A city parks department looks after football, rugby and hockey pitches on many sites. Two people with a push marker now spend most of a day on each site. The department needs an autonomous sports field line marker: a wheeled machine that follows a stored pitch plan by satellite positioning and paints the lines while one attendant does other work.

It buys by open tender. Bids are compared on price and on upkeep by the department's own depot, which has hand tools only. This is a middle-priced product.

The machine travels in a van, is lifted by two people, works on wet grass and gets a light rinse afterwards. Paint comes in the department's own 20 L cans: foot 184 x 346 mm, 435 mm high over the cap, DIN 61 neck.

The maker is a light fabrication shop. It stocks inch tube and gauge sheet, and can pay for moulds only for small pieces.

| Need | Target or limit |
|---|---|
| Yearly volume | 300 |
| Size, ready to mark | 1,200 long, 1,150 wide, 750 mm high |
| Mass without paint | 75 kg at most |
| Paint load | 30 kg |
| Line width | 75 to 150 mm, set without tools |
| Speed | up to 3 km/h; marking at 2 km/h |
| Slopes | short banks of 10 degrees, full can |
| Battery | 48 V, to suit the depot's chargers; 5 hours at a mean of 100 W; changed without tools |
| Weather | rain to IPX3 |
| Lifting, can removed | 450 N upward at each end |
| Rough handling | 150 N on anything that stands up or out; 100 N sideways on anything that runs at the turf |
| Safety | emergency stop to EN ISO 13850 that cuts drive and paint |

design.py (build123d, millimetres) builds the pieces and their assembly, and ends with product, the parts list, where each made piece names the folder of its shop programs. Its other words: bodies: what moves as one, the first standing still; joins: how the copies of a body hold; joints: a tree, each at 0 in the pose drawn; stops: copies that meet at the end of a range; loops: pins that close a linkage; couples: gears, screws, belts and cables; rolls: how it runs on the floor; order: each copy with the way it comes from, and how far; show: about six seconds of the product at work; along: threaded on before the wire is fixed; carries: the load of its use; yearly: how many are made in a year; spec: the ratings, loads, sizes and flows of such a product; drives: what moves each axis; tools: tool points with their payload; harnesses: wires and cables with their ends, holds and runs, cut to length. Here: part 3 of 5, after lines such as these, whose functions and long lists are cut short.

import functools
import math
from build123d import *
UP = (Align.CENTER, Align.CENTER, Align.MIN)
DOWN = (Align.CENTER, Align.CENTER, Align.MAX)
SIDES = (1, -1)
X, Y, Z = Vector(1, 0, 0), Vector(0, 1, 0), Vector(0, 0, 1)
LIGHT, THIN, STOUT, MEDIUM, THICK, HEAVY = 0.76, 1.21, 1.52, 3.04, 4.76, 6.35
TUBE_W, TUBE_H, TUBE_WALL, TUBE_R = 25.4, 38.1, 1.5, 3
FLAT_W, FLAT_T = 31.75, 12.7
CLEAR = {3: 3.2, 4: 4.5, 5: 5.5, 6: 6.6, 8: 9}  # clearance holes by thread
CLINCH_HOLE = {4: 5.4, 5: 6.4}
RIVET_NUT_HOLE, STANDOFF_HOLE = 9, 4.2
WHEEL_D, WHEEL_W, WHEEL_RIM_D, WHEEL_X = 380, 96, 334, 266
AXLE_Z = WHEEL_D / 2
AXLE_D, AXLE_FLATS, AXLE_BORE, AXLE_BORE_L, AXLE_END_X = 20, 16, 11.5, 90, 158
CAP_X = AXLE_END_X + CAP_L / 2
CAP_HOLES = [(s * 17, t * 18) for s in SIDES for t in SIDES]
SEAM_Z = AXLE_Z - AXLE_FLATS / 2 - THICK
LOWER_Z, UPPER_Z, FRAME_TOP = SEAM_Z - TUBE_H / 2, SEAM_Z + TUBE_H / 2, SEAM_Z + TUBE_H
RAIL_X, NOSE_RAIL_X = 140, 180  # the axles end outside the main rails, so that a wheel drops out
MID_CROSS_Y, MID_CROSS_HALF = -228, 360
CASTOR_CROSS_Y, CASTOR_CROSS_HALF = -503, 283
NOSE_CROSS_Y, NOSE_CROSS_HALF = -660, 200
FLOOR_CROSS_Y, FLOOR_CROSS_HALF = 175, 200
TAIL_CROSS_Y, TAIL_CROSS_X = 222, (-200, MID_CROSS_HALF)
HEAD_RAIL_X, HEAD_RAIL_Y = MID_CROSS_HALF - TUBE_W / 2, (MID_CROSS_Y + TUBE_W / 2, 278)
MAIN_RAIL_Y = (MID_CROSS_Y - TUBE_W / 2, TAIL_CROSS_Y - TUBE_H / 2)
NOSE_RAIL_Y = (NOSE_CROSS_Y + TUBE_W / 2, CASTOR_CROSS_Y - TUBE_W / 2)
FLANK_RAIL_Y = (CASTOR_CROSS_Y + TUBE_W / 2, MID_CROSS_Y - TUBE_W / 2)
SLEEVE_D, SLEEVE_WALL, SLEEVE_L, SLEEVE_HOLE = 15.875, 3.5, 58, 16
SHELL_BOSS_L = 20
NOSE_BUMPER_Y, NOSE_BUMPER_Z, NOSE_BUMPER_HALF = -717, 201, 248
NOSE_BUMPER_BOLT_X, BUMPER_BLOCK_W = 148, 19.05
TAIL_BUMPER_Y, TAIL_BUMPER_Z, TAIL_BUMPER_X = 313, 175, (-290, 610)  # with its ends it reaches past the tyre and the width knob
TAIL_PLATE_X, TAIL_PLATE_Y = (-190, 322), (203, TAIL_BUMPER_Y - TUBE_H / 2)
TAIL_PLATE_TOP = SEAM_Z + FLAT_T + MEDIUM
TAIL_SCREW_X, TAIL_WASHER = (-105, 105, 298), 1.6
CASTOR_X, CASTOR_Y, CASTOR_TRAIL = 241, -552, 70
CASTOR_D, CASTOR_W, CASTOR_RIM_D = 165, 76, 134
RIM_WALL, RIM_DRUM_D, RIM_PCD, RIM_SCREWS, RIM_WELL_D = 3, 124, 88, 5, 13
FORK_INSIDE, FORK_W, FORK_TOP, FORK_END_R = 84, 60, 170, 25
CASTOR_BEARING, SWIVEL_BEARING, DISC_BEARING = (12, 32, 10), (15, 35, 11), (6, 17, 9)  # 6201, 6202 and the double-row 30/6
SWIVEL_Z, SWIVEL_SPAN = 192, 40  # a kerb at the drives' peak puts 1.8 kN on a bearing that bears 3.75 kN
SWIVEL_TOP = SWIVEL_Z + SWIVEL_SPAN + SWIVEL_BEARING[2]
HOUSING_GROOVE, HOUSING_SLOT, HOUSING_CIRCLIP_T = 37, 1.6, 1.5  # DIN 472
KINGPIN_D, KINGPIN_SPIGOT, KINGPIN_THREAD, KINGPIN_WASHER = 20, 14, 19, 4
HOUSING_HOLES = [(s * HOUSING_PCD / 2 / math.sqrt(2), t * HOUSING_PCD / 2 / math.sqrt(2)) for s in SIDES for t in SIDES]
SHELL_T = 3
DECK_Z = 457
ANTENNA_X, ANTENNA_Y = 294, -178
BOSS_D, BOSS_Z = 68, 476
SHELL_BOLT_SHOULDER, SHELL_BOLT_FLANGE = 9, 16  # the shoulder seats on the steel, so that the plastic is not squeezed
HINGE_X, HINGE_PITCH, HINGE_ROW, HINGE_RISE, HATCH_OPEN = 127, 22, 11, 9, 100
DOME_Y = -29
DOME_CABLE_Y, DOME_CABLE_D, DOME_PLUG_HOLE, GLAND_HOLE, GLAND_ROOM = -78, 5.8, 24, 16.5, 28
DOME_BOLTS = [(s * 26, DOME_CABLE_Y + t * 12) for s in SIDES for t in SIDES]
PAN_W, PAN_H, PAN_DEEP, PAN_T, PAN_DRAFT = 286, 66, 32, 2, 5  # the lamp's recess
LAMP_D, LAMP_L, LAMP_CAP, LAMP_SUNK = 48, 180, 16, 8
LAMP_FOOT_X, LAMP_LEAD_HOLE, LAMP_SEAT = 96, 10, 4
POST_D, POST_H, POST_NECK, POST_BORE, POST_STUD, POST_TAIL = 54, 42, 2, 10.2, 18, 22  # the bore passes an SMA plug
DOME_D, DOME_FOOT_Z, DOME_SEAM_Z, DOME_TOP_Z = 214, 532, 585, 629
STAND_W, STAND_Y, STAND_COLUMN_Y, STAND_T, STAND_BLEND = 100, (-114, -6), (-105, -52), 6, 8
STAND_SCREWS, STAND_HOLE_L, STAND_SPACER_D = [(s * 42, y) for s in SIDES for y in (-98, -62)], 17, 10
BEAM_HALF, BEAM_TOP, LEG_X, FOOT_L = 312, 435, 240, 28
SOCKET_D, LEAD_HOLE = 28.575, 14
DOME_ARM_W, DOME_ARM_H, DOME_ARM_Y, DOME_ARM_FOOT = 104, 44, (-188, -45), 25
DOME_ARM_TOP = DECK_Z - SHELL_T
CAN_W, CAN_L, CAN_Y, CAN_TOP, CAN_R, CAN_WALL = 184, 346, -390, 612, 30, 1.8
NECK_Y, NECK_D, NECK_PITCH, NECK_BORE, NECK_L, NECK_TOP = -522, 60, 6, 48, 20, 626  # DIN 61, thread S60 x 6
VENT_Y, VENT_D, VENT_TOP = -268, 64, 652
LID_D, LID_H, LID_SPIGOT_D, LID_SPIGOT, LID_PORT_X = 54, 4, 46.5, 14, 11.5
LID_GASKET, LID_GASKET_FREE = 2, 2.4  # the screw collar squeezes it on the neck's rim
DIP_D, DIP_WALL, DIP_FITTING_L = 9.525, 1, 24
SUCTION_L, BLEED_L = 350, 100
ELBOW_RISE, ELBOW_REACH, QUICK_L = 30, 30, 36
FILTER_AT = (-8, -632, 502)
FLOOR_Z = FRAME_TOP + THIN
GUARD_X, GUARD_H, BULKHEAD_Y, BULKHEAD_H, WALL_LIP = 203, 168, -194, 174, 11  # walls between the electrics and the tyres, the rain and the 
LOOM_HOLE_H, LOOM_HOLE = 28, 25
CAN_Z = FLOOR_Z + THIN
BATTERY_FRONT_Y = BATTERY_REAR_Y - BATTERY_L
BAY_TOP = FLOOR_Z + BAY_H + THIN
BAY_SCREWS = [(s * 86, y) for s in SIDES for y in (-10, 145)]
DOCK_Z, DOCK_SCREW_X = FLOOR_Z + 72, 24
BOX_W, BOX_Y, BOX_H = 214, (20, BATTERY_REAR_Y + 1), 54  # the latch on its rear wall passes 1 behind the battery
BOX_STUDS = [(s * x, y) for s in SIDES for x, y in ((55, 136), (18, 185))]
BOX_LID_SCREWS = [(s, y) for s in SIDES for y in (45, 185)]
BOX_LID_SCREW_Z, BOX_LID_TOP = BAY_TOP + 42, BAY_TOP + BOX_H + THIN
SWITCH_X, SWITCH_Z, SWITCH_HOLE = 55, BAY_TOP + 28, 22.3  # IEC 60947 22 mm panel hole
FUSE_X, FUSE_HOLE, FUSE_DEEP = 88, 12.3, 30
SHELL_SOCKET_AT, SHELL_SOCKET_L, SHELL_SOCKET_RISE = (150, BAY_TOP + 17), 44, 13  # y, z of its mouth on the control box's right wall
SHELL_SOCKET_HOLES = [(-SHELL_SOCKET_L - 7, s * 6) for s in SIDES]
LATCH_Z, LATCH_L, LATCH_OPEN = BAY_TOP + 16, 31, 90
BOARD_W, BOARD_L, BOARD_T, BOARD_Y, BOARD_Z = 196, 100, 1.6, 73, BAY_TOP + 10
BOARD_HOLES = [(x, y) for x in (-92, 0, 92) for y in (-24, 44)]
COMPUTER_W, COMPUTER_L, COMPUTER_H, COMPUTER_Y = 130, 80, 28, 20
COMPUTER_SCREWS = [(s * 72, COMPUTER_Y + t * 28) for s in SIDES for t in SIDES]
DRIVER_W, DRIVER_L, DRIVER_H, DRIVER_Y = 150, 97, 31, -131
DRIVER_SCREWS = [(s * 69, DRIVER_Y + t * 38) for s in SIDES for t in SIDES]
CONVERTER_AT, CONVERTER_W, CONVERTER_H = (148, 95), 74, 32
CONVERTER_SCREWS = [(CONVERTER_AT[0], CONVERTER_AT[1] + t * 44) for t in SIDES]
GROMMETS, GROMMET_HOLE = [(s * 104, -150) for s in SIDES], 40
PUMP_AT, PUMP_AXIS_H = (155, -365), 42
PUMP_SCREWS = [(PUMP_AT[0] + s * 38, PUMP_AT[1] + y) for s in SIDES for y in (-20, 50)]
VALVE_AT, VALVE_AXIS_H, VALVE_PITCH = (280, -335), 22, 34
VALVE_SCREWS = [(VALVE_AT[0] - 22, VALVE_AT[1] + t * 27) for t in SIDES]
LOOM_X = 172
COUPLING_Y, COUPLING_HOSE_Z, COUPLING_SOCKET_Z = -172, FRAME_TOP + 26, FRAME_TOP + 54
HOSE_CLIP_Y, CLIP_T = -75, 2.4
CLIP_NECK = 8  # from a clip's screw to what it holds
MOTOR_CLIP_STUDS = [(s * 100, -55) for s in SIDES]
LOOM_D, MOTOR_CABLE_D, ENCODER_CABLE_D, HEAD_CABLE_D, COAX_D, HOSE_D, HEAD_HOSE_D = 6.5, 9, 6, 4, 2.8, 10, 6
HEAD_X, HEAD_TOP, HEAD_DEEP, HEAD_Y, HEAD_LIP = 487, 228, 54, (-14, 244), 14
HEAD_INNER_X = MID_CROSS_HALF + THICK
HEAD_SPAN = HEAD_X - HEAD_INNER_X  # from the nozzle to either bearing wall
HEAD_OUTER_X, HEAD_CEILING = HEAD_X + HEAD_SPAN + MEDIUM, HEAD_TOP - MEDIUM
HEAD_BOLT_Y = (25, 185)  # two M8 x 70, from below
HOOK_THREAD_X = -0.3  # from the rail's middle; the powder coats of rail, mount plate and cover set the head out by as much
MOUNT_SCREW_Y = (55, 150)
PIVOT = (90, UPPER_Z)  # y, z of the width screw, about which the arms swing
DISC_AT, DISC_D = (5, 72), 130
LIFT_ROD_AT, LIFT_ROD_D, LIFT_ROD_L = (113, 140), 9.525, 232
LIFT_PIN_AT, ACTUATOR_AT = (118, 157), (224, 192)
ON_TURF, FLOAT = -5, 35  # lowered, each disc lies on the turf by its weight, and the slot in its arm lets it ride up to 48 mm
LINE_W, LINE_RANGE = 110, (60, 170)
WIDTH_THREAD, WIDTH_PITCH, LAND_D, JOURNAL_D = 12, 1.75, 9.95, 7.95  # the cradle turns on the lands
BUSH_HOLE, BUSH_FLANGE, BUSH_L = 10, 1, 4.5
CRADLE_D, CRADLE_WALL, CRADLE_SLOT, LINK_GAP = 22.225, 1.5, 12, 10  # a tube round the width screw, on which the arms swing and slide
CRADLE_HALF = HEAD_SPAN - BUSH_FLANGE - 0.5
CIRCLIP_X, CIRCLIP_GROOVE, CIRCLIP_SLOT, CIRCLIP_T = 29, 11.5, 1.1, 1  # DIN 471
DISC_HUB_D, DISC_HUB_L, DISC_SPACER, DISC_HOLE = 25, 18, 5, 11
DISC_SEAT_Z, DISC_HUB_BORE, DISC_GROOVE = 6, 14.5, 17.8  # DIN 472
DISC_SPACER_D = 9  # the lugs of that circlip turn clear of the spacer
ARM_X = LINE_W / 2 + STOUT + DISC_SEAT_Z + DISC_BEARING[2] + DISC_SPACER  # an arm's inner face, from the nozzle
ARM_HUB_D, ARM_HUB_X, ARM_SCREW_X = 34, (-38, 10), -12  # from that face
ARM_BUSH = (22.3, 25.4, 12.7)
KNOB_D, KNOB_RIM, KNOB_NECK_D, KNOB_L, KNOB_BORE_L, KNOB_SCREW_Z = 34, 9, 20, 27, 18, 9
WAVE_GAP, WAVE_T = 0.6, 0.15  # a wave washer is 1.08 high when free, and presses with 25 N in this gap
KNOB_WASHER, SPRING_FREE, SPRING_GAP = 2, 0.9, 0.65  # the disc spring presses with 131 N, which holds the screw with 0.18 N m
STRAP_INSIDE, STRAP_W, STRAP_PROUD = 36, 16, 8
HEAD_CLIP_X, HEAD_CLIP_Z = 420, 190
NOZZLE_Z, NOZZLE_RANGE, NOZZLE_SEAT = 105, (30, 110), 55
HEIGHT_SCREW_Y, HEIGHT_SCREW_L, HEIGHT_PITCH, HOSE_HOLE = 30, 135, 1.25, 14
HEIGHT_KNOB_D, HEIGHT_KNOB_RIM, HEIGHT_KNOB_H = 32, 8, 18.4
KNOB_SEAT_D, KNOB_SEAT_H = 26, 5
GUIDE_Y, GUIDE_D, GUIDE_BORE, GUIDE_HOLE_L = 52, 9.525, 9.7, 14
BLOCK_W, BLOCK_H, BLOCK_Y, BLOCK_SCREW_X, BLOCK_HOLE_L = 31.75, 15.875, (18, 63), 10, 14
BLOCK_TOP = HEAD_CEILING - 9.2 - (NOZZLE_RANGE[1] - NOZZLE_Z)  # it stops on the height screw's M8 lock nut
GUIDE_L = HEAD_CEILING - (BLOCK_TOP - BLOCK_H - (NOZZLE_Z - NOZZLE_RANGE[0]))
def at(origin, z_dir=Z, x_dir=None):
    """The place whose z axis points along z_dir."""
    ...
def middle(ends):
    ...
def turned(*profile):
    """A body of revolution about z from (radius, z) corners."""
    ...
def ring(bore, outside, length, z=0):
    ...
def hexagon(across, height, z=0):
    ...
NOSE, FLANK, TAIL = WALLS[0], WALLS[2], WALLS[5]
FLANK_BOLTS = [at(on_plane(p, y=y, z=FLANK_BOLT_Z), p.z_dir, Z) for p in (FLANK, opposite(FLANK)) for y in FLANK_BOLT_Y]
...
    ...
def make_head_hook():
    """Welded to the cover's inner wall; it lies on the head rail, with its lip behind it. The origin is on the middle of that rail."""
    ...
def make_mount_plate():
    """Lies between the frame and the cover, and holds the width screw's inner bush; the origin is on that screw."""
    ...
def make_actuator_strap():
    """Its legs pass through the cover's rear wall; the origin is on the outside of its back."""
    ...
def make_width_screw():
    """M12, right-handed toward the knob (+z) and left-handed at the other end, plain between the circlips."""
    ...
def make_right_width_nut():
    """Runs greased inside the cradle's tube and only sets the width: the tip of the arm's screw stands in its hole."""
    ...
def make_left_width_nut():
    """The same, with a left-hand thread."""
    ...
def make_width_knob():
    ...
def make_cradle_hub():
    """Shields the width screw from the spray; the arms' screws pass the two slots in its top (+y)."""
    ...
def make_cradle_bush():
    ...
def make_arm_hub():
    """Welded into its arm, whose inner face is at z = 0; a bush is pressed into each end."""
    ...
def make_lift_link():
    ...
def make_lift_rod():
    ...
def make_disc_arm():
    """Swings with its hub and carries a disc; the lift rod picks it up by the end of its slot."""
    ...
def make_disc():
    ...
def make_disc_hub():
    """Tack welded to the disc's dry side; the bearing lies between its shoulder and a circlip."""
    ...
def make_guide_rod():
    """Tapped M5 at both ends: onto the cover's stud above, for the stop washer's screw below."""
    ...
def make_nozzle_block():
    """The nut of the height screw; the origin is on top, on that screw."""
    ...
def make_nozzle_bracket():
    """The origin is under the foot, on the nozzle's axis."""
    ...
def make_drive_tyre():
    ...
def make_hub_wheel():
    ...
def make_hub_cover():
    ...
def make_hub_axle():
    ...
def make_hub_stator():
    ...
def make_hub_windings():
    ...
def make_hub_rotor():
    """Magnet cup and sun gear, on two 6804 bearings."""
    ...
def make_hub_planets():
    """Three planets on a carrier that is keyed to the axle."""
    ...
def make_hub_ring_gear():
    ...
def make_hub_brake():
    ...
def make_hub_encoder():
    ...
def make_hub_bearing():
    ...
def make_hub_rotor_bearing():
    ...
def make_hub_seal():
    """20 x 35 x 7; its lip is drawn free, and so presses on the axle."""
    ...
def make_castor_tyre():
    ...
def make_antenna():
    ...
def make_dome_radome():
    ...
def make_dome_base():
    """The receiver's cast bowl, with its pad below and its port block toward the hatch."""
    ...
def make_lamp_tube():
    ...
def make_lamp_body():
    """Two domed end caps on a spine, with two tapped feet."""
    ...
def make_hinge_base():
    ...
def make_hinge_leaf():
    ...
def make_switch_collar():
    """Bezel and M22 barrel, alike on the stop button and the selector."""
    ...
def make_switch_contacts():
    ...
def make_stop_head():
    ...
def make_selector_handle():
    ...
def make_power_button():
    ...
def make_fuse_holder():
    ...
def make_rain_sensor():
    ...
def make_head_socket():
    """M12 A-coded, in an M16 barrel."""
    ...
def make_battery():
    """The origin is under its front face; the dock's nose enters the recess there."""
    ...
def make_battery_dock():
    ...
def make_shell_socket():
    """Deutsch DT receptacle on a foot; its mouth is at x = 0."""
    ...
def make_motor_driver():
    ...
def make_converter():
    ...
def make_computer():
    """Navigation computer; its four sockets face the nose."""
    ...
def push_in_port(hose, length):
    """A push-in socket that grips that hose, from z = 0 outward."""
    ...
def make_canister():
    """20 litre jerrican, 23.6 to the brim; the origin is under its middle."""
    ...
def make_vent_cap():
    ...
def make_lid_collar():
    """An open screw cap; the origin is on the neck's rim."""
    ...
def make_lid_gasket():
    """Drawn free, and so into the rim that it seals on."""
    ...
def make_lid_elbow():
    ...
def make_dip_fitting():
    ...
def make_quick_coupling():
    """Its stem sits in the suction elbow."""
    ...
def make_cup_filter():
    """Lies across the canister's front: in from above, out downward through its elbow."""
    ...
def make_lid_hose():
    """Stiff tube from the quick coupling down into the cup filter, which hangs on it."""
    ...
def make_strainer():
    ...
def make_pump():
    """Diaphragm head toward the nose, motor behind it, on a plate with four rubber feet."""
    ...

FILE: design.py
def make_valve():
    """In from the nose side. The lower valve opens to the head, the upper one to the bleed hose; with both shut the pump holds the pressure on its bypass."""
    with BuildPart() as valve:
        with Locations((-12, 0)):
            Box(58, 66, 3, align=UP)
        Box(34, 34, VALVE_AXIS_H + VALVE_PITCH + 17, align=UP)
        with Locations(*[at((-17, 0, VALVE_AXIS_H + rise), -X) for rise in (0, VALVE_PITCH)]):
            Cylinder(16, 40, align=UP)
        for way, rise, hose in ((-Y, 0, HOSE_D), (Y, 0, HEAD_HOSE_D), (-Y, VALVE_PITCH, HOSE_D)):
            with Locations(at(way * 16 + Z * (VALVE_AXIS_H + rise), way)):
                add(push_in_port(hose, 19))
        with Locations(*[(x - VALVE_AT[0], y - VALVE_AT[1]) for x, y in VALVE_SCREWS]):
            Hole(CLEAR[4] / 2, 3)
    return valve.part


def make_hose_coupling():
    with BuildPart() as coupling:
        add(hexagon(16, 4))
        add(turned((0, -16), (6, -16), (6, 14), (0, 14)))
        Hole(3.05)
    return coupling.part


def make_nozzle_body():
    """The origin is at the tip; an M10 x 1 shank with a push-in inlet passes the bracket."""
    with BuildPart() as body:
        add(turned((5.5, 9), (8, 9), (8, 24), (10, 24), (10, NOZZLE_SEAT), (5, NOZZLE_SEAT), (5, NOZZLE_SEAT + 14), (3.05, NOZZLE_SEAT + 14), (3.05, 30), (5.5, 30)))
        with Locations(at((-6, 0, 40), -X)):
            Cylinder(8, 14, align=UP)
    return body.part


def make_anti_drip_cap():
    with BuildPart() as cap:
        add(turned((8, 0), (13, 0), (13, 13), (10, 16), (0, 16), (0, 9), (8, 9)))
        with PolarLocations(13.5, 12):
            Cylinder(1.5, 32, mode=Mode.SUBTRACT)
    return cap.part


def make_nozzle_cap():
    with BuildPart() as cap:
        add(turned((5, 4), (10, 4), (12, 7), (12, 23), (8, 23), (8, 6), (5, 6)))
        with Locations((14, 0, 14), (-14, 0, 14)):  # bayonet wings
            Box(8, 3, 14)
    return cap.part


def make_nozzle_tip():
    with BuildPart() as tip:
        add(turned((0.6, 0), (4, 0), (5, 2), (5, 6), (7.5, 6), (7.5, 8), (3, 8), (3, 4), (0.6, 2)))
        Box(12, 1, 2.5, mode=Mode.SUBTRACT)  # the slot spreads the fan across the line
    return tip.part


def make_tip_filter():
    with BuildPart() as strainer:
        add(turned((3, 8), (7.5, 8), (7.5, 9), (4.5, 9), (4.5, 28), (0, 28), (0, 27), (3, 27)))
        with Locations((0, 0, 18)), PolarLocations(4, 6):
            Box(3, 0.8, 14, mode=Mode.SUBTRACT)
    return strainer.part


ACTUATOR_L = math.dist(ACTUATOR_AT, LIFT_PIN_AT)


def make_actuator_case():
    """The origin is on its rear eye; it pushes along z."""
    with BuildPart() as case:
        with BuildSketch(Plane.XY.offset(-7)):
            RectangleRounded(STRAP_INSIDE - 0.6, 20, 5)
        extrude(amount=62)
        Box(16, 16, 90, align=UP)
        with Locations((0, 0, 90)):
            Hole(4.55, 60)
        with Locations(at((0, 0, 0), X)):
            Hole(2.05)
    return case.part


def make_actuator_rod():
    with BuildPart() as rod:
        with Locations((0, 0, ACTUATOR_L + 5)):
            Cylinder(4.5, 76, align=DOWN)
        with Locations(at((0, 0, ACTUATOR_L), X)):
            Hole(2.05)
    return rod.part


# ================================================================ Standard parts

ACROSS_FLATS = {4: 7, 5: 8, 6: 10, 8: 13, 10: 16, 12: 18, 16: 24}
LOCK_NUT = {4: (3.2, 5), 5: (4.7, 6.2), 6: (5.2, 7), 8: (6.8, 9.2), 10: (8.4, 11.4), 12: (10.8, 14.4)}  # hexagon, whole height


def shank(d, length):
    lead = min(0.12 * d, 0.6)
    return turned((0, -length), (d / 2 - lead, -length), (d / 2, lead - length), (d / 2, 0), (0, 0))


def make_cap_screw(d, length):
    head, key = {3: (5.5, 2.5), 4: (7, 3), 5: (8.5, 4), 6: (10, 5), 8: (13, 6)}[d]
    with BuildPart() as screw:
        Cylinder(head / 2, d, align=UP)
        add(shank(d, length))
        add(hexagon(key, d, 0.45 * d), mode=Mode.SUBTRACT)
    return screw.part


def make_button_screw(d, length):
    head, height, key = {4: (7.6, 2.2, 2.5), 5: (9.5, 2.75, 3), 6: (10.5, 3.3, 4), 8: (14, 4.4, 5)}[d]
    with BuildPart() as screw:
        add([shank(d, length), turned((0, 0), (head / 2, 0), (head / 2, 0.15 * height), (0.43 * head, 0.5 * height), (0.22 * head, height), (0, height))])
        add(hexagon(key, height, 0.3 * height), mode=Mode.SUBTRACT)
    return screw.part


def make_hex_bolt(d, length):
    with BuildPart() as bolt:
        add([shank(d, length), hexagon(ACROSS_FLATS[d], {4: 2.8, 8: 5.3, 12: 7.5}[d])])
    return bolt.part


def make_shell_bolt():
    rim = SHELL_BOLT_FLANGE / 2
    with BuildPart() as bolt:
        add([shank(6, 12), hexagon(ACROSS_FLATS[6], 6.6), turned((0, 0), (rim, 0), (rim, 1.1), (ACROSS_FLATS[6] / 2 - 0.1, 2), (0, 2))])
        Cylinder(SHELL_BOLT_SHOULDER / 2, SHELL_T, align=DOWN)
    return bolt.part


def knurled_head(d, head, rim, height):
    with BuildPart() as knob:
        add(turned((0, 0), (d, 0), (d, height - rim), (head / 2, height - rim), (head / 2, height - 0.7), (head / 2 - 0.7, height), (0, height)))
        with Locations((0, 0, height)), PolarLocations(head / 2, 30):
            Box(0.8, 0.8, 2 * rim, rotation=(0, 0, 45), mode=Mode.SUBTRACT)
    return knob.part


def make_thumb_screw(d, length, *head):
    """DIN 464."""
    with BuildPart() as screw:
        add([shank(d, length), knurled_head(d, *head)])
    return screw.part


def make_knurled_nut(d, *head):
    with BuildPart() as nut:
        add(knurled_head(d, *head))
        Hole(d / 2)
    return nut.part


def make_threaded_rod(d, length):
    return shank(d, length)


def make_tapping_screw():
    """ST4.2 x 9.5, pan head."""
    with BuildPart() as screw:
        add([shank(4.2, 9.5), turned((0, 0), (4, 0), (4, 1.8), (2.6, 3.1), (0, 3.1))])
        with Locations((0, 0, 3.1)), PolarLocations(0, 2, angular_range=180):
            Box(4, 0.8, 3.4, mode=Mode.SUBTRACT)
    return screw.part


def make_set_screw(d, length):
    with BuildPart() as screw:
        add(shank(d, length))
        add(hexagon(d / 2, d / 2, -d / 2), mode=Mode.SUBTRACT)
    return screw.part


def make_nut(d, height, across=None):
    with BuildPart() as nut:
        add(hexagon(across or ACROSS_FLATS[d], height))
        Hole(d / 2)
    return nut.part


def make_washer(bore, outside, thickness):
    return ring(bore, outside, thickness)


def make_wave_washer():
    rise, angles = (WAVE_GAP - WAVE_T) / 2, [math.radians(degrees) for degrees in range(0, 360, 10)]
    rims = [Edge.make_spline([(r * math.cos(a), r * math.sin(a), rise + rise * math.cos(3 * a)) for a in angles], periodic=True) for r in (4.1, 7)]
    with BuildPart() as washer:
        extrude(Face.make_surface_from_curves(*rims), amount=WAVE_T, dir=Z)
    return washer.part


def make_disc_spring():
    """Drawn free, and so into the knob that it presses."""
    return turned((8, 0), (8, 0.4), (4.1, SPRING_FREE), (4.1, SPRING_FREE - 0.4))


def make_lock_nut(d):
    low, high = LOCK_NUT[d]
    with BuildPart() as nut:
        add([make_nut(d, low), turned((d / 2, low), (0.47 * ACROSS_FLATS[d], low), (0.4 * ACROSS_FLATS[d], high), (d / 2, high))])
    return nut.part


def make_clinch_nut(d):
    body = {4: 7.9, 5: 8.7}[d] / 2
    return turned((d / 2, -0.9), (CLINCH_HOLE[d] / 2, -0.9), (CLINCH_HOLE[d] / 2, 0), (body, 0), (body, 2), (d / 2, 2))


def make_stud(d, length):
    return turned((0, 0), (d / 2, 0), (d / 2, length - 0.5), (d / 2 - 0.5, length), (0, length))


def make_rivet_nut():
    # M6; the flush head and the bulge that setting raises are left out
    return turned((3, -14), (RIVET_NUT_HOLE / 2 - 0.4, -14), (RIVET_NUT_HOLE / 2, -13.6), (RIVET_NUT_HOLE / 2, 0), (3.6, 0), (3.6, -7.5), (3, -7.5))


def make_inner_ring(bore, outside, width):
    return ring(bore, bore + 0.32 * (outside - bore), width)


def make_outer_ring(bore, outside, width):
    return ring(bore + 0.32 * (outside - bore) + 0.6, outside, width)


def make_bush():
    return turned((4, -BUSH_L), (BUSH_HOLE / 2, -BUSH_L), (BUSH_HOLE / 2, 0), (7.5, 0), (7.5, BUSH_FLANGE), (4, BUSH_FLANGE))


def make_circlip():
    with BuildPart() as clip:
        add(ring(CIRCLIP_GROOVE, 15.5, CIRCLIP_T))
        with Locations((0, -7)):
            Box(3.3, 6, 3 * CIRCLIP_T, mode=Mode.SUBTRACT)
    return clip.part


def make_bore_circlip(groove, width, thickness):
    with BuildPart() as clip:
        add(ring(groove - 2 * width, groove, thickness))
        with Locations((0, -groove / 2)):
            Box(groove / 4, 4 * width, 3 * thickness, mode=Mode.SUBTRACT)
    return clip.part


def make_blind_grommet():
    r = DISC_HOLE / 2
    return turned((0, -1.5), (r + 1.5, -1.5), (r + 2, 0), (r, 0), (r, STOUT), (r + 1.5, STOUT), (r, STOUT + 1.5), (r - 2, STOUT + 1.5), (r - 2, -0.7), (0, -0.7))


def make_grommet(hole, panel):
    r, lip = hole / 2, min(hole / 10, 3)
    return turned((r - 2.5, -2), (r, -2), (r + lip, -0.5), (r + lip, 0), (r, 0), (r, panel), (r + 3, panel), (r + 3, panel + 2), (r - 2.5, panel + 2))


def make_gland():
    """M16 x 1.5, closed on the dome's cable; its sealing ring lies on z = 0."""
    with BuildPart() as gland:
        add([turned((0, -9), (8, -9), (8, 0), (9.5, 0), (9.5, 1), (8, 1), (8, 6.5), (9, 6.5), (9, 18), (6, 23), (0, 23)), hexagon(19, 4.5, 1), hexagon(19, 8, 6.5)])
        Hole(DOME_CABLE_D / 2)
    return gland.part


def make_tube_plug():
    # Its ribs are drawn pressed flat
    with BuildPart() as plug:
        with BuildSketch():
            RectangleRounded(TUBE_W, TUBE_H, TUBE_R)
        extrude(amount=3)
        with BuildSketch():
            RectangleRounded(TUBE_W - 2 * TUBE_WALL, TUBE_H - 2 * TUBE_WALL, 2)
            Rectangle(TUBE_W - 4 * TUBE_WALL, TUBE_H - 4 * TUBE_WALL, mode=Mode.SUBTRACT)
        extrude(amount=-12)
    return plug.part


def make_p_clip(d):
    """The origin is under its screw; the cable runs along y, on its +x side."""
    reach = CLIP_NECK + d / 2
    with BuildPart() as clip:
        with BuildSketch(Plane.XZ):
            with Locations((-5, 0)):
                Rectangle(reach + 5, CLIP_T, align=(Align.MIN, Align.MIN))
            with Locations((reach, d / 2 + CLIP_T / 2)):
                Circle(d / 2 + CLIP_T / 2)
                Circle(d / 2, mode=Mode.SUBTRACT)
        extrude(amount=5, both=True)
        Hole(2.2)
    return clip.part


# ================================================================ Places

FLIP, LENGTHWISE = Rot(0, 180, 0), Rot(0, 0, 90)


def up(z):
    return Pos(0, 0, z)


def above(points, z):
    return [Pos(x, y, z) for x, y in points]


def below(points, z):
    return [Pos(x, y, z) * FLIP for x, y in points]


def across(x, yz, s=1):
    """A place on an axis that runs across the robot; its z points to side s."""
    return at((x, *yz), X * s)


FLANK_SEAT = FLANK_BOLTS[0].position - FLANK.z_dir * (SHELL_T + SHELL_BOSS_L) - FLANK.x_dir.cross(Z) * TUBE_W / 2
FLANK_RAIL_X = FLANK_SEAT.X + (middle(FLANK_RAIL_Y) - FLANK_SEAT.Y) * math.tan(math.radians(FLANK_ANGLE))
HUBS = [across(s * WHEEL_X, (0, AXLE_Z), s) for s in SIDES]
CAP_Z, CAP_BOLTS = AXLE_Z - AXLE_FLATS / 2, [(s * CAP_X + x, y) for s in SIDES for x, y in CAP_HOLES]
SWIVELS = [Pos(s * CASTOR_X, CASTOR_Y) for s in SIDES]
CASTORS = [across(s * CASTOR_X, (CASTOR_Y - CASTOR_TRAIL, CASTOR_D / 2)) for s in SIDES]
RIM_HALVES = [castor * turn for castor in CASTORS for turn in (Rot(), Rot(180, 0, 0))]
RIM_POSTS = [castor * post for castor in CASTORS for post in PolarLocations(RIM_PCD / 2, RIM_SCREWS)]
SWIVEL_BEARINGS = [swivel * up(SWIVEL_Z + k * SWIVEL_SPAN) for swivel in SWIVELS for k in range(2)]
CASTOR_BEARINGS = [half * up(CASTOR_W / 2 - CASTOR_BEARING[2]) for half in RIM_HALVES]
BUMPER_BLOCKS = [at((s * NOSE_BUMPER_BOLT_X, NOSE_CROSS_Y - TUBE_W / 2, NOSE_BUMPER_Z), Y) for s in SIDES]
HOOKS = [(HEAD_RAIL_X, y) for y in HEAD_BOLT_Y]
TAIL_POSTS = [Pos(x, TAIL_CROSS_Y, SEAM_Z) for x in TAIL_SCREW_X]
BUMPER_ENDS = ([at((s * NOSE_BUMPER_HALF, NOSE_BUMPER_Y, NOSE_BUMPER_Z), X * s, -Y) for s in SIDES]
               + [at((x, TAIL_BUMPER_Y, TAIL_BUMPER_Z), X * s, Y) for s, x in zip(SIDES, TAIL_BUMPER_X[::-1])])
TUBE_ENDS = [at((s * RAIL_X, MAIN_RAIL_Y[0], LOWER_Z), -Y) for s in SIDES] + [at((HEAD_RAIL_X, HEAD_RAIL_Y[1], UPPER_Z), Y)]
COUPLING, HEAD_SOCKET = (at((HEAD_RAIL_X, COUPLING_Y, z), Y) for z in (COUPLING_HOSE_Z, COUPLING_SOCKET_Z))
HOSE_CLIP = Pos(HEAD_RAIL_X + 5, HOSE_CLIP_Y, FRAME_TOP) * Rot(0, 0, 180)
MOTOR_CLIPS = [at((x, y, FRAME_TOP), -Z, -X * s) for s, (x, y) in zip(SIDES, MOTOR_CLIP_STUDS)]
DOCK_STUDS = [at((s * DOCK_SCREW_X, BATTERY_FRONT_Y, DOCK_Z), -Y) for s in SIDES]
BOARD_POSTS = [(x, y + BOARD_Y) for x, y in BOARD_HOLES]
BOX_LID_PLACES = [across(s * BOX_W / 2, (y, BOX_LID_SCREW_Z), s) for s, y in BOX_LID_SCREWS]
SELECTOR, POWER_BUTTON = (at((s * SWITCH_X, BOX_Y[1], SWITCH_Z), Y, -X) for s in SIDES)
FUSE_HOLDER = at((FUSE_X, BOX_Y[1], SWITCH_Z), Y, -X)
SHELL_SOCKET = across(-BOX_W / 2, SHELL_SOCKET_AT, -1)
LATCH = at((0, BOX_Y[1], LATCH_Z), Y, -X)
POSTS = [Pos(s * ANTENNA_X, ANTENNA_Y, BOSS_Z) for s in SIDES]
GLAND = Pos(0, DOME_CABLE_Y, DECK_Z - SHELL_T) * FLIP
COMPUTER_Z = DOME_ARM_TOP - DOME_ARM_H
COMPUTER = Pos(0, COMPUTER_Y, COMPUTER_Z) * FLIP
HINGE_SCREWS = {row: [hinge * Pos(s * HINGE_PITCH / 2, row * HINGE_ROW, -SHELL_T) * FLIP for hinge in HINGES for s in SIDES] for row in SIDES}
LID_Z = NECK_TOP + LID_GASKET
LID_TOP, DIP_TOP = LID_Z + LID_H, LID_Z - LID_SPIGOT - DIP_FITTING_L + 12
QUICK_COUPLING = at((-LID_PORT_X, NECK_Y - ELBOW_REACH, LID_TOP + ELBOW_RISE), -Y)
WIDTH_AXIS = across(HEAD_X, PIVOT)
KNOB = WIDTH_AXIS * up(HEAD_SPAN + MEDIUM + KNOB_WASHER + SPRING_GAP)
ARM_SCREW_WAY = Z.rotate(Axis.X, FLOAT / 2)  # hanging, an arm has its screw at one side of the cradle's slot
WIDTH_NUTS = [at((HEAD_X + s * ARM_X, *PIVOT), X * s, ARM_SCREW_WAY) for s in SIDES]

DISCS = [across(HEAD_X + s * LINE_W / 2, DISC_AT, s) for s in SIDES]
DISC_BEARINGS = [disc * up(STOUT + DISC_SEAT_Z) for disc in DISCS]
ACTUATOR = at((HEAD_X, *ACTUATOR_AT), Vector(0, *LIFT_PIN_AT) - Vector(0, *ACTUATOR_AT))
HEAD_CLIP = at((HEAD_CLIP_X, HEAD_Y[1] - MEDIUM, HEAD_CLIP_Z), -Y, Z)
NOZZLE, HEIGHT_AXIS, GUIDE = Pos(HEAD_X, 0, NOZZLE_Z), Pos(HEAD_X, HEIGHT_SCREW_Y), Pos(HEAD_X, GUIDE_Y)
HEIGHT_KNOB = HEIGHT_AXIS * up(HEAD_TOP + KNOB_SEAT_H + WAVE_GAP)

if __name__ == "__main__":
    assembly = Compound(children=[
        *[Pos(s * RAIL_X, middle(MAIN_RAIL_Y), LOWER_Z) * LENGTHWISE * make_main_rail() for s in SIDES],  # Main rail
        *[Pos(s * NOSE_RAIL_X, middle(NOSE_RAIL_Y), UPPER_Z) * LENGTHWISE * make_nose_rail() for s in SIDES],  # Nose rail
        *[Pos(s * FLANK_RAIL_X, middle(FLANK_RAIL_Y), UPPER_Z) * Rot(0, 90 - 90 * s, 90 - FLANK_ANGLE) * make_flank_rail() for s in SIDES],  # Flank rail
        Pos(HEAD_RAIL_X, middle(HEAD_RAIL_Y), UPPER_Z) * LENGTHWISE * make_head_rail(),  # Head rail-1
        Pos(0, NOSE_CROSS_Y, UPPER_Z) * make_nose_cross_tube(),  # Nose cross tube-1
        Pos(0, CASTOR_CROSS_Y, UPPER_Z) * make_castor_cross_tube(),  # Castor cross tube-1
        Pos(0, MID_CROSS_Y, UPPER_Z) * make_mid_cross_tube(),  # Mid cross tube-1
        Pos(0, FLOOR_CROSS_Y, UPPER_Z) * make_floor_cross_tube(),  # Floor cross tube-1
        Pos(middle(TAIL_CROSS_X), TAIL_CROSS_Y, LOWER_Z) * make_tail_cross_tube(),  # Tail cross tube-1
        *[Pos(s * CAP_X, 0, SEAM_Z) * Rot(0, 0, 90 - 90 * s) * make_axle_saddle() for s in SIDES],  # Axle saddle
        *[Pos(s * CASTOR_X, CASTOR_Y, FRAME_TOP + THICK / 2) * Rot(0, 90 - 90 * s, 0) * make_castor_plate() for s in SIDES],  # Castor plate
        *[place * make_rail_sleeve() for place in below(HOOKS + ARCH_FEET, FRAME_TOP)],  # Rail sleeve
        *[place * make_crush_sleeve() for place in BUMPER_BLOCKS],  # Crush sleeve
        *[place * make_tail_post() for place in TAIL_POSTS],  # Tail post
        *[bolt * up(-SHELL_T) * make_shell_boss() for bolt in FLANK_BOLTS],  # Shell boss
        *[bolt * up(-SHELL_T) * make_nose_tab() for bolt in NOSE_BOLTS],  # Nose tab
        *[bolt * up(-SHELL_T) * make_tail_tab() for bolt in TAIL_BOLTS],  # Tail tab
        at((HEAD_RAIL_X, COUPLING_Y, FRAME_TOP), Y, -X) * make_coupling_bracket(),  # Coupling bracket-1
        *[place * make_tube_plug() for place in TUBE_ENDS],  # Tube plug
        *[place * make_rivet_nut() for place in above(FLOOR_SCREWS, FRAME_TOP)],  # Rivet nut
        Pos(0, NOSE_BUMPER_Y, NOSE_BUMPER_Z) * make_nose_bumper(),  # Nose bumper-1
        *[place * make_bumper_block() for place in BUMPER_BLOCKS],  # Bumper block
        Pos(middle(TAIL_BUMPER_X), TAIL_BUMPER_Y, TAIL_BUMPER_Z) * make_tail_bumper(),  # Tail bumper-1
        Pos(middle(TAIL_PLATE_X), middle(TAIL_PLATE_Y), TAIL_PLATE_TOP) * make_tail_plate(),  # Tail plate-1
        *[place * make_tail_arm() for place in TAIL_POSTS],  # Tail arm
        *[place * make_bumper_end() for place in BUMPER_ENDS],  # Bumper end
        *[place * up(TUBE_W) * make_hex_bolt(8, 45) for place in BUMPER_BLOCKS],  # Nose bumper bolt
        *[place * up(FLAT_T + MEDIUM) * make_washer(8.4, 16, TAIL_WASHER) for place in TAIL_POSTS],  # Tail washer
        *[place * up(FLAT_T + MEDIUM + TAIL_WASHER) * make_button_screw(8, 30) for place in TAIL_POSTS],  # Tail screw

        *[hub * make_drive_tyre() for hub in HUBS],  # Drive tyre
        *[hub * make_hub_wheel() for hub in HUBS],  # Hub wheel
        *[hub * make_hub_cover() for hub in HUBS],  # Hub cover
        *[hub * make_hub_ring_gear() for hub in HUBS],  # Hub ring gear
        *[hub * make_hub_planets() for hub in HUBS],  # Hub planets
        *[hub * make_hub_rotor() for hub in HUBS],  # Hub rotor
        *[hub * make_hub_stator() for hub in HUBS],  # Hub stator
        *[hub * make_hub_windings() for hub in HUBS],  # Hub windings
        *[hub * make_hub_brake() for hub in HUBS],  # Hub brake
        *[hub * make_hub_encoder() for hub in HUBS],  # Hub encoder
        *[hub * make_hub_axle() for hub in HUBS],  # Hub axle
        *[hub * up(z) * make_hub_bearing() for hub in HUBS for z in (-42, 36)],  # Hub bearing
        *[hub * up(z) * make_hub_rotor_bearing() for hub in HUBS for z in (-3, 5)],  # Hub rotor bearing
        *[hub * up(-49) * make_hub_seal() for hub in HUBS],  # Hub seal
        *[Pos(s * CAP_X, 0, CAP_Z) * make_axle_cap() for s in SIDES],  # Axle cap
        *[place * make_cap_screw(6, 20) for place in below(CAP_BOLTS, CAP_Z - HEAVY)],  # Axle cap bolt

        *[swivel * up(FRAME_TOP) * make_swivel_housing() for swivel in SWIVELS],  # Swivel housing
        *[swivel * place * make_cap_screw(5, 16) for swivel in SWIVELS for place in above(HOUSING_HOLES, FRAME_TOP + THICK)],  # Housing screw
        *[place * make_outer_ring(*SWIVEL_BEARING) for place in SWIVEL_BEARINGS],  # Swivel outer ring
        *[place * make_inner_ring(*SWIVEL_BEARING) for place in SWIVEL_BEARINGS],  # Swivel inner ring
        *[swivel * up(SWIVEL_Z + SWIVEL_BEARING[2]) * make_swivel_spacer() for swivel in SWIVELS],  # Swivel spacer
        *[swivel * up(SWIVEL_Z - 0.05) * FLIP * make_bore_circlip(HOUSING_GROOVE, 3.4, HOUSING_CIRCLIP_T) for swivel in SWIVELS],  # Swivel circlip
        *[swivel * up(FORK_TOP) * make_castor_fork() for swivel in SWIVELS],  # Castor fork
        *[swivel * up(FORK_TOP) * make_kingpin() for swivel in SWIVELS],  # Kingpin
        *[swivel * up(SWIVEL_TOP) * make_washer(10.5, KINGPIN_D, KINGPIN_WASHER) for swivel in SWIVELS],  # Kingpin washer
        *[swivel * up(SWIVEL_TOP + KINGPIN_WASHER) * make_lock_nut(10) for swivel in SWIVELS],  # Kingpin nut
        *[castor * make_castor_tyre() for castor in CASTORS],  # Castor tyre
        *[half * make_rim_half() for half in RIM_HALVES],  # Rim half
        *[post * up(RIM_WALL) * make_cap_screw(4, 12) for post in RIM_POSTS],  # Rim screw
        *[post * up(-RIM_WALL) * FLIP * make_lock_nut(4) for post in RIM_POSTS],  # Rim nut
        *[place * make_outer_ring(*CASTOR_BEARING) for place in CASTOR_BEARINGS],  # Castor outer ring
        *[place * make_inner_ring(*CASTOR_BEARING) for place in CASTOR_BEARINGS],  # Castor inner ring
        *[castor * up(CASTOR_BEARING[2] - CASTOR_W / 2) * make_bearing_spacer() for castor in CASTORS],  # Bearing spacer
        *[half * up(CASTOR_W / 2) * make_fork_spacer() for half in RIM_HALVES],  # Fork spacer
        *[castor * up(FORK_INSIDE / 2 + THICK) * make_hex_bolt(12, 110) for castor in CASTORS],  # Castor axle bolt
        *[castor * FLIP * up(FORK_INSIDE / 2 + THICK) * make_lock_nut(12) for castor in CASTORS],  # Castor axle nut

        up(FRAME_TOP) * make_floor(),  # Floor-1
        *[place * make_button_screw(6, 16) for place in above(FLOOR_SCREWS, FLOOR_Z)],  # Floor screw
        *[place * make_clinch_nut(4) for place in below(FLOOR_NUTS, FRAME_TOP)],  # Floor nut
        *[place * make_grommet(GROMMET_HOLE, THIN) for place in above(GROMMETS, FRAME_TOP)],  # Grommet
        Pos(0, CAN_Y, FLOOR_Z) * make_canister_tray(),  # Canister tray-1
        Pos(0, BULKHEAD_Y, FLOOR_Z) * make_bulkhead(),  # Bulkhead-1
        *[Pos(s * GUARD_X, 0, FLOOR_Z) * Rot(0, 0, -90 * s) * make_wheel_guard() for s in SIDES],  # Wheel guard
        at((LOOM_X, BULKHEAD_Y, FLOOR_Z + LOOM_HOLE_H), -Y) * make_grommet(LOOM_HOLE, LIGHT),  # Loom grommet-1
        Pos(0, BATTERY_FRONT_Y, FLOOR_Z) * make_battery_bay(),  # Battery bay-1
        *[place * make_cap_screw(4, 6) for place in above(BAY_SCREWS, FLOOR_Z + THIN)],  # Bay screw
        Pos(0, BATTERY_FRONT_Y, FLOOR_Z) * make_battery(),  # Battery-1
        at((0, BATTERY_FRONT_Y - THIN, DOCK_Z), -Y) * make_battery_dock(),  # Battery dock-1
        *[place * make_stud(4, 12) for place in DOCK_STUDS + above(BOX_STUDS, BAY_TOP - THIN)],  # Bay stud
        *[place * up(THIN + 3) * make_lock_nut(4) for place in DOCK_STUDS],  # Dock nut
        *[place * make_lock_nut(4) for place in above(BOX_STUDS, BAY_TOP + THIN)],  # Box nut
        Pos(0, middle(BOX_Y), BAY_TOP) * make_control_box(),  # Control box-1
        Pos(0, middle(BOX_Y), BOX_LID_TOP) * make_control_box_lid(),  # Control box lid-1
        *[place * up(-THIN) * FLIP * make_clinch_nut(4) for place in BOX_LID_PLACES],  # Box lid nut
        *[place * up(THIN) * make_cap_screw(4, 6) for place in BOX_LID_PLACES],  # Box lid screw
        *[place * make_washer(3, STANDOFF_HOLE, BOARD_Z - BAY_TOP) for place in above(BOARD_POSTS, BAY_TOP)],  # Standoff
        Pos(0, BOARD_Y, BOARD_Z) * make_controller_board(),  # Controller board-1
        *[place * make_cap_screw(3, 8) for place in above(BOARD_POSTS, BOARD_Z + BOARD_T)],  # Board screw
        SELECTOR * make_switch_collar(),  # Selector collar-1
        SELECTOR * make_selector_handle(),  # Selector handle-1
        SELECTOR * make_switch_contacts(),  # Selector contacts-1
        POWER_BUTTON * make_power_button(),  # Power button-1
        FUSE_HOLDER * make_fuse_holder(),  # Fuse holder-1
        SHELL_SOCKET * make_shell_socket(),  # Shell socket-1
        *[SHELL_SOCKET * place * make_clinch_nut(4) for place in below(SHELL_SOCKET_HOLES, -THIN)],  # Socket nut
        *[SHELL_SOCKET * place * make_cap_screw(4, 8) for place in above(SHELL_SOCKET_HOLES, 3)],  # Socket screw
        *[place * FLIP * make_nut(22, 4, 25) for place in (SELECTOR * up(-THIN), POWER_BUTTON * up(-THIN), STOP_PLACE * up(-SHELL_T))],  # Switch nut
        LATCH * make_battery_latch(),  # Battery latch-1
        LATCH * up(MEDIUM) * make_thumb_screw(5, 10, 20, 4, 11.5),  # Latch screw-1
        LATCH * up(-THIN) * FLIP * make_clinch_nut(5),  # Latch nut-1
        Pos(0, DRIVER_Y, FLOOR_Z) * make_motor_driver(),  # Motor driver-1
        Pos(*CONVERTER_AT, FLOOR_Z) * make_converter(),  # Converter-1
        Pos(*PUMP_AT, FLOOR_Z) * make_pump(),  # Pump-1
        Pos(*VALVE_AT, FLOOR_Z) * make_valve(),  # Solenoid valve-1
        *[place * make_cap_screw(4, 8) for place in above(DRIVER_SCREWS + CONVERTER_SCREWS + VALVE_SCREWS, FLOOR_Z + 3)],  # Unit screw
        *[place * make_cap_screw(4, 16) for place in above(PUMP_SCREWS, FLOOR_Z + 10)],  # Pump screw
        *[place * make_p_clip(LOOM_D) for place in above(LOOM_CLIP_SCREWS, FLOOR_Z)],  # Loom clip
        *[place * make_p_clip(MOTOR_CABLE_D) for place in MOTOR_CLIPS],  # Motor clip
        *[place * up(-THIN) * make_stud(4, 10) for place in MOTOR_CLIPS],  # Floor stud
        *[place * up(CLIP_T) * make_lock_nut(4) for place in MOTOR_CLIPS],  # Motor clip nut
        HOSE_CLIP * make_p_clip(HEAD_HOSE_D),  # Hose clip-1
        *[place * up(CLIP_T) * make_cap_screw(4, 8) for place in above(LOOM_CLIP_SCREWS, FLOOR_Z)],  # Clip screw
        HOSE_CLIP * up(CLIP_T) * make_tapping_screw(),  # Hose clip screw-1
        COUPLING * make_hose_coupling(),  # Hose coupling-1
        HEAD_SOCKET * make_head_socket(),  # Head socket-1
        HEAD_SOCKET * up(-MEDIUM) * FLIP * make_nut(16, 3, 20),  # Head socket nut-1
        *[place * FLIP * make_nut(12, 4, 16) for place in (COUPLING * up(-MEDIUM), RAIN_PLACE * up(-SHELL_T), FUSE_HOLDER * up(-THIN))],  # Panel nut

        Pos() * make_shell(),  # Shell-1
        *[bolt * make_shell_bolt() for bolt in SHELL_BOLTS],  # Shell bolt
        HATCH_AT * make_hatch(),  # Hatch-1
        *[hinge * make_hinge_base() for hinge in HINGES],  # Hinge base
        *[hinge * make_hinge_leaf() for hinge in HINGES],  # Hinge leaf
        *[place * make_button_screw(4, 10) for place in HINGE_SCREWS[1]],  # Hinge screw
        *[place * make_button_screw(4, 10) for place in HINGE_SCREWS[-1]],  # Hatch screw
        WINDOW_PLACE * up(-SHELL_T) * FLIP * make_lamp_pan(),  # Lamp pan-1
        WINDOW_PLACE * up(-LAMP_SUNK) * make_lamp_body(),  # Lamp body-1
        WINDOW_PLACE * up(-LAMP_SUNK) * make_lamp_tube(),  # Lamp tube-1
        *[WINDOW_PLACE * Pos(s * LAMP_FOOT_X, 0, -SHELL_T - PAN_DEEP - PAN_T) * FLIP * make_button_screw(4, 10) for s in SIDES],  # Lamp screw
        STOP_PLACE * make_switch_collar(),  # Stop collar-1
        STOP_PLACE * make_stop_head(),  # Stop button-1
        STOP_PLACE * make_switch_contacts(),  # Stop contacts-1
        RAIN_PLACE * make_rain_sensor(),  # Rain sensor-1
        Pos(0, ANTENNA_Y, BEAM_TOP - TUBE_W / 2) * make_arch_beam(),  # Arch beam-1
        *[at((s * LEG_X, middle(LEG_Y), middle(LEG_Z)), X, Z.rotate(Axis.X, -LEG_ANGLE)) * make_arch_leg() for s in SIDES],  # Arch leg
        *[place * make_arch_foot() for place in above(ARCH_FEET, FLOOR_Z)],  # Arch foot
        *[place * make_hex_bolt(8, 70) for place in below(ARCH_FEET, FRAME_TOP - SLEEVE_L)],  # Arch bolt
        *[Pos(s * ANTENNA_X, ANTENNA_Y, BEAM_TOP) * make_post_socket() for s in SIDES],  # Post socket
        *[Pos(s * ANTENNA_X, ANTENNA_Y, BEAM_TOP - TUBE_W + TUBE_WALL) * FLIP * make_grommet(LEAD_HOLE, TUBE_WALL) for s in SIDES],  # Lead grommet
        up(DOME_ARM_TOP) * make_dome_arm(),  # Dome arm-1
        COMPUTER * make_computer(),  # Navigation computer-1
        *[place * make_clinch_nut(4) for place in above(COMPUTER_SCREWS, COMPUTER_Z + STOUT)],  # Computer nut
        *[place * make_cap_screw(4, 8) for place in below(COMPUTER_SCREWS, COMPUTER_Z - 3)],  # Computer screw
        *[post * make_antenna_post() for post in POSTS],  # Antenna post
        *[post * up(POST_H + POST_NECK) * make_antenna() for post in POSTS],  # Antenna
        up(DECK_Z) * make_dome_stand(),  # Dome stand-1
        *[place * make_washer(5.3, STAND_SPACER_D, SHELL_T) for place in above(STAND_SCREWS, DOME_ARM_TOP)],  # Stand spacer
        *[place * make_cap_screw(5, 16) for place in below(STAND_SCREWS, DOME_ARM_TOP - STOUT)],  # Stand screw
        Pos(0, DOME_Y, DOME_FOOT_Z) * make_dome_base(),  # Dome receiver-1
        Pos(0, DOME_Y, DOME_SEAM_Z) * make_dome_radome(),  # Dome radome-1
        *[place * make_cap_screw(4, 16) for place in below(DOME_BOLTS, DOME_FOOT_Z - STAND_T)],  # Dome bolt
        GLAND * make_gland(),  # Dome gland-1
        GLAND * up(-SHELL_T) * FLIP * make_nut(16, 5, 22),  # Gland nut-1

        Pos(0, CAN_Y, CAN_Z) * make_canister(),  # Canister-1
        Pos(0, VENT_Y, CAN_TOP + 6) * make_vent_cap(),  # Vent cap-1
        Pos(0, NECK_Y, LID_Z) * make_canister_lid(),  # Canister lid-1
        Pos(0, NECK_Y, LID_Z) * make_lid_gasket(),  # Lid gasket-1
        Pos(0, NECK_Y, NECK_TOP) * make_lid_collar(),  # Lid collar-1
        *[Pos(-s * LID_PORT_X, NECK_Y, LID_Z - LID_SPIGOT) * FLIP * make_dip_fitting() for s in SIDES],  # Dip fitting
        Pos(-LID_PORT_X, NECK_Y, DIP_TOP) * make_suction_tube(),  # Suction tube-1
        Pos(LID_PORT_X, NECK_Y, DIP_TOP) * make_bleed_tube(),  # Bleed tube-1
        Pos(-LID_PORT_X, NECK_Y, DIP_TOP - SUCTION_L) * make_strainer(),  # Strainer-1
        *[Pos(-s * LID_PORT_X, NECK_Y, LID_TOP) * make_lid_elbow() for s in SIDES],  # Lid elbow
        QUICK_COUPLING * make_quick_coupling(),  # Quick coupling-1
        Pos() * make_lid_hose(),  # Lid hose-1
        Pos(FILTER_AT) * make_cup_filter(),  # Cup filter-1

        Pos(HEAD_X, 0, HEAD_TOP) * make_head_cover(),  # Head cover-1
        Pos(HEAD_X, 0, HEAD_CEILING) * make_grommet(HOSE_HOLE, MEDIUM),  # Hose grommet-1
        *[place * make_head_hook() for place in above(HOOKS, FRAME_TOP)],  # Head hook
        *[Pos(HOOK_THREAD_X, 0) * place * make_hex_bolt(8, 70) for place in below(HOOKS, FRAME_TOP - SLEEVE_L)],  # Head bolt
        across(MID_CROSS_HALF, PIVOT) * make_mount_plate(),  # Mount plate-1
        *[across(HEAD_INNER_X + MEDIUM, (y, UPPER_Z)) * make_washer(4.3, 9, 0.8) for y in MOUNT_SCREW_Y],  # Mount washer
        *[across(HEAD_INNER_X + MEDIUM + 0.8, (y, UPPER_Z)) * make_cap_screw(4, 8) for y in MOUNT_SCREW_Y],  # Mount screw
        at((HEAD_X, HEAD_Y[1] + STRAP_PROUD, ACTUATOR_AT[1]), -Y) * make_actuator_strap(),  # Actuator strap-1
        *[across(HEAD_X + s * HEAD_SPAN, PIVOT, -s) * make_bush() for s in SIDES],  # Bush
        WIDTH_AXIS * make_width_screw(),  # Width screw-1
        KNOB * make_width_knob(),  # Width knob-1
        KNOB * at((JOURNAL_D / 2 + 6, 0, KNOB_SCREW_Z), X) * make_set_screw(4, 6),  # Knob set screw-1
        KNOB * up(-SPRING_GAP - KNOB_WASHER) * make_washer(10.5, 20, KNOB_WASHER),  # Knob washer-1
        KNOB * up(-SPRING_GAP) * make_disc_spring(),  # Disc spring-1
        *[across(HEAD_X + s * (CIRCLIP_X + 0.05), PIVOT, s) * make_circlip() for s in SIDES],  # Circlip
        WIDTH_AXIS * make_cradle_hub(),  # Cradle hub-1
        *[across(HEAD_X + s * CRADLE_HALF, PIVOT, s) * make_cradle_bush() for s in SIDES],  # Cradle bush
        *[WIDTH_AXIS * up(s * (LINK_GAP + MEDIUM) / 2) * make_lift_link() for s in SIDES],  # Lift link
        across(HEAD_X, LIFT_ROD_AT) * make_lift_rod(),  # Lift rod-1
        WIDTH_NUTS[0] * make_right_width_nut(),  # Right width nut-1
        WIDTH_NUTS[1] * make_left_width_nut(),  # Left width nut-1
        *[WIDTH_AXIS * up(s * (ARM_X + THICK / 2)) * make_disc_arm() for s in SIDES],  # Disc arm
        *[nut * make_arm_hub() for nut in WIDTH_NUTS],  # Arm hub
        *[nut * up(z) * make_washer(*ARM_BUSH) for nut in WIDTH_NUTS for z in (ARM_HUB_X[0], ARM_HUB_X[1] - ARM_BUSH[2])],  # Arm bush
        *[nut * at((ARM_HUB_D / 2, 0, ARM_SCREW_X), X) * make_cap_screw(5, 10) for nut in WIDTH_NUTS],  # Arm screw
        *[disc * make_disc() for disc in DISCS],  # Disc
        *[disc * up(STOUT) * make_disc_hub() for disc in DISCS],  # Disc hub
        *[place * make_outer_ring(*DISC_BEARING) for place in DISC_BEARINGS],  # Disc outer ring
        *[place * make_inner_ring(*DISC_BEARING) for place in DISC_BEARINGS],  # Disc inner ring
        *[place * up(DISC_BEARING[2] + 0.05) * make_bore_circlip(DISC_GROOVE, 2.1, CIRCLIP_T) for place in DISC_BEARINGS],  # Disc circlip
        *[disc * make_blind_grommet() for disc in DISCS],  # Disc plug
        *[place * FLIP * make_button_screw(6, 30) for place in DISC_BEARINGS],  # Disc screw
        *[place * up(DISC_BEARING[2]) * make_washer(6.2, DISC_SPACER_D, DISC_SPACER) for place in DISC_BEARINGS],  # Disc spacer
        *[place * up(DISC_BEARING[2] + DISC_SPACER + THICK) * make_lock_nut(6) for place in DISC_BEARINGS],  # Disc nut
        ACTUATOR * make_actuator_case(),  # Actuator case-1
        ACTUATOR * make_actuator_rod(),  # Actuator rod-1

        across(HEAD_X + STRAP_INSIDE / 2 + MEDIUM, ACTUATOR_AT) * make_cap_screw(4, 50),  # Case pin-1
        across(HEAD_X + LINK_GAP / 2 + MEDIUM, LIFT_PIN_AT) * make_cap_screw(4, 25),  # Rod pin-1
        *[across(HEAD_X - gap / 2 - MEDIUM, yz, -1) * make_lock_nut(4) for gap, yz in ((STRAP_INSIDE, ACTUATOR_AT), (LINK_GAP, LIFT_PIN_AT))],  # Pin nut
        HEAD_CLIP * make_p_clip(HEAD_CABLE_D),  # Head clip-1
        HEAD_CLIP * up(-MEDIUM) * FLIP * make_hex_bolt(4, 12),  # Head clip bolt-1
        HEAD_CLIP * up(CLIP_T) * make_lock_nut(4),  # Head clip nut-1
        HEIGHT_AXIS * up(HEAD_TOP) * make_washer(8.4, KNOB_SEAT_D, KNOB_SEAT_H),  # Knob seat-1
        HEIGHT_KNOB * up(-WAVE_GAP) * make_wave_washer(),  # Wave washer-1
        HEIGHT_KNOB * make_knurled_nut(8, HEIGHT_KNOB_D, HEIGHT_KNOB_RIM, HEIGHT_KNOB_H),  # Height knob-1
        HEIGHT_KNOB * up(HEIGHT_KNOB_H) * make_threaded_rod(8, HEIGHT_SCREW_L),  # Height screw-1
        HEIGHT_AXIS * up(HEAD_CEILING) * FLIP * make_lock_nut(8),  # Height screw nut-1
        GUIDE * up(HEAD_TOP) * FLIP * make_stud(5, 12),  # Guide stud-1
        GUIDE * up(HEAD_CEILING) * make_guide_rod(),  # Guide rod-1
        GUIDE * up(HEAD_CEILING - GUIDE_L) * FLIP * make_washer(5.3, 15, 1),  # Guide washer-1
        GUIDE * up(HEAD_CEILING - GUIDE_L - 1) * FLIP * make_cap_screw(5, 10),  # Guide screw-1
        HEIGHT_AXIS * up(BLOCK_TOP) * make_nozzle_block(),  # Nozzle block-1
        NOZZLE * up(NOZZLE_SEAT) * make_nozzle_bracket(),  # Nozzle bracket-1
        *[at((HEAD_X + s * BLOCK_SCREW_X, BLOCK_Y[0] - MEDIUM, BLOCK_TOP - BLOCK_H / 2), -Y) * make_button_screw(4, 12) for s in SIDES],  # Bracket screw
        NOZZLE * make_nozzle_body(),  # Nozzle body-1
        NOZZLE * up(NOZZLE_SEAT + MEDIUM) * make_nut(10, 3, 13),  # Nozzle nut-1
        NOZZLE * at((-11, 0, 40), -X) * make_anti_drip_cap(),  # Anti-drip cap-1
        NOZZLE * make_nozzle_cap(),  # Nozzle cap-1
        NOZZLE * make_nozzle_tip(),  # Nozzle tip-1
        NOZZLE * make_tip_filter(),  # Tip filter-1
    ])


# ================================================================ Product

def made(material, finish, *names, **more):
    return {name: {"folder": name.lower().replace(" ", "_"), "material": material, "finish": finish, **more} for name in names}


def standard(size, *names):
    return {name: {"bought": size, "finish": "steel" if size.startswith("BEARING") else "zinc steel"} for name in names}


def bought(what, material, finish, grams, *threads, **more):
    return {"bought": what, "material": material, "finish": finish, "grams": grams, **({"threads": list(threads)} if threads else {}), **more}


def male(d, pitch, z0, z1, x=0, y=0):
    return {"male": True, "d": d, "pitch": pitch, "from": [x, y, z0], "to": [x, y, z1]}


def female(*sizes):
    return {**male(*sizes), "male": False}


def n(name, count, first=1):
    """The names of that many copies."""
    return [f"{name}-{k}" for k in range(first, first + count)]


def of(k, *names):
    """The copies that belong to the k-th wheel, castor or disc; a name may come with its count there."""
    counted = [name if isinstance(name, tuple) else (name, 1) for name in names]
    return [copy for name, count in counted for copy in n(name, count, (k - 1) * count + 1)]


def xyz(vector):
    return [round(value, 4) for value in Vector(vector)]


def point(place, x=0, y=0, z=0):
    return xyz((place * Pos(x, y, z)).position)


def normal(place):
    return place.z_axis.direction


def put(copies, way=None, travel=60):
    step = {"put": [copies] if isinstance(copies, str) else copies}
    return step if way is None else {**step, "from": xyz(way), "travel": travel}


def put_each(copies, places, travel=40):
    return [put(copy, normal(place), travel) for copy, place in zip(copies, places)]


def group(name, *steps):
    return {"group": name, "steps": list(steps)}


def joint(name, kind, on, moves, place, axis, **more):
    return {"name": name, "type": kind, "on": on, "moves": moves, "at": point(place), "axis": xyz(axis), **more}


def joined(how, host, *copies):
    return [[copy, host, how] for copy in copies]


STEEL, SHEET, ZINC_SHEET, STAINLESS, ALUMINIUM, ACETAL = ("mild steel S235", "steel DC01", "galvanised steel DX51D", "stainless steel 304", "aluminium 6061-T6",
                                                         "acetal (POM)")
GREY, WHITE, BLACK, RUBBER = "#4c4e54 paint", "white plastic", "black plastic", "black rubber"
HUB = "geared hub servo motor with 15 inch wheel, 48 V 250 W, planetary 5:1, encoder and power-off brake"
HINGE = "torque hinge 55 x 44, 1 N m"
DISC_BEARING_UNIT = "stainless double-row angular contact ball bearing 30/6-2RS, 6 x 17 x 9"
LAMP = "LED warning lamp 12 V 3 W"
STOP = "emergency stop button 22 mm, low 40 mm head, twist release, 2 NC"
SELECTOR_UNIT = "selector switch 22 mm, three positions, 2 NO"
DOME = "RTK receiver with radio and inertial sensor, 12 V 5 W"
CANISTER = "jerrican 20 L with breathing vent cap"
NOZZLE_UNIT = "nozzle body with anti-drip diaphragm, tip filter and even flat fan tip"  # 80 degrees, 0.4 L/min at 3 bar
LIFT_UNIT = "micro linear actuator 12 V 6 W, 100 N, 20 mm/s, stroke 30, self-locking, with end switches, IP54"
PAIRS = (("left", 1, 1), ("right", 2, -1))  # name, copy, side
DISC_SIDES = (("outer", 1, 1, "Right width nut-1"), ("inner", 2, -1, "Left width nut-1"))

PIECES = {
    **made(STEEL, GREY, *TUBES, "Flank rail", "Axle saddle", "Castor plate", "Nose tab", "Tail tab", "Tail plate", "Tail arm", "Bumper block",
           "Rail sleeve", "Shell boss", "Coupling bracket", "Castor fork", "Kingpin", "Arch leg", "Arch foot", "Post socket", "Head hook", "Mount plate",
           "Actuator strap", "Head cover", "Tail post", "Crush sleeve"),
    **made(STEEL, "zinc steel", "Axle cap"),
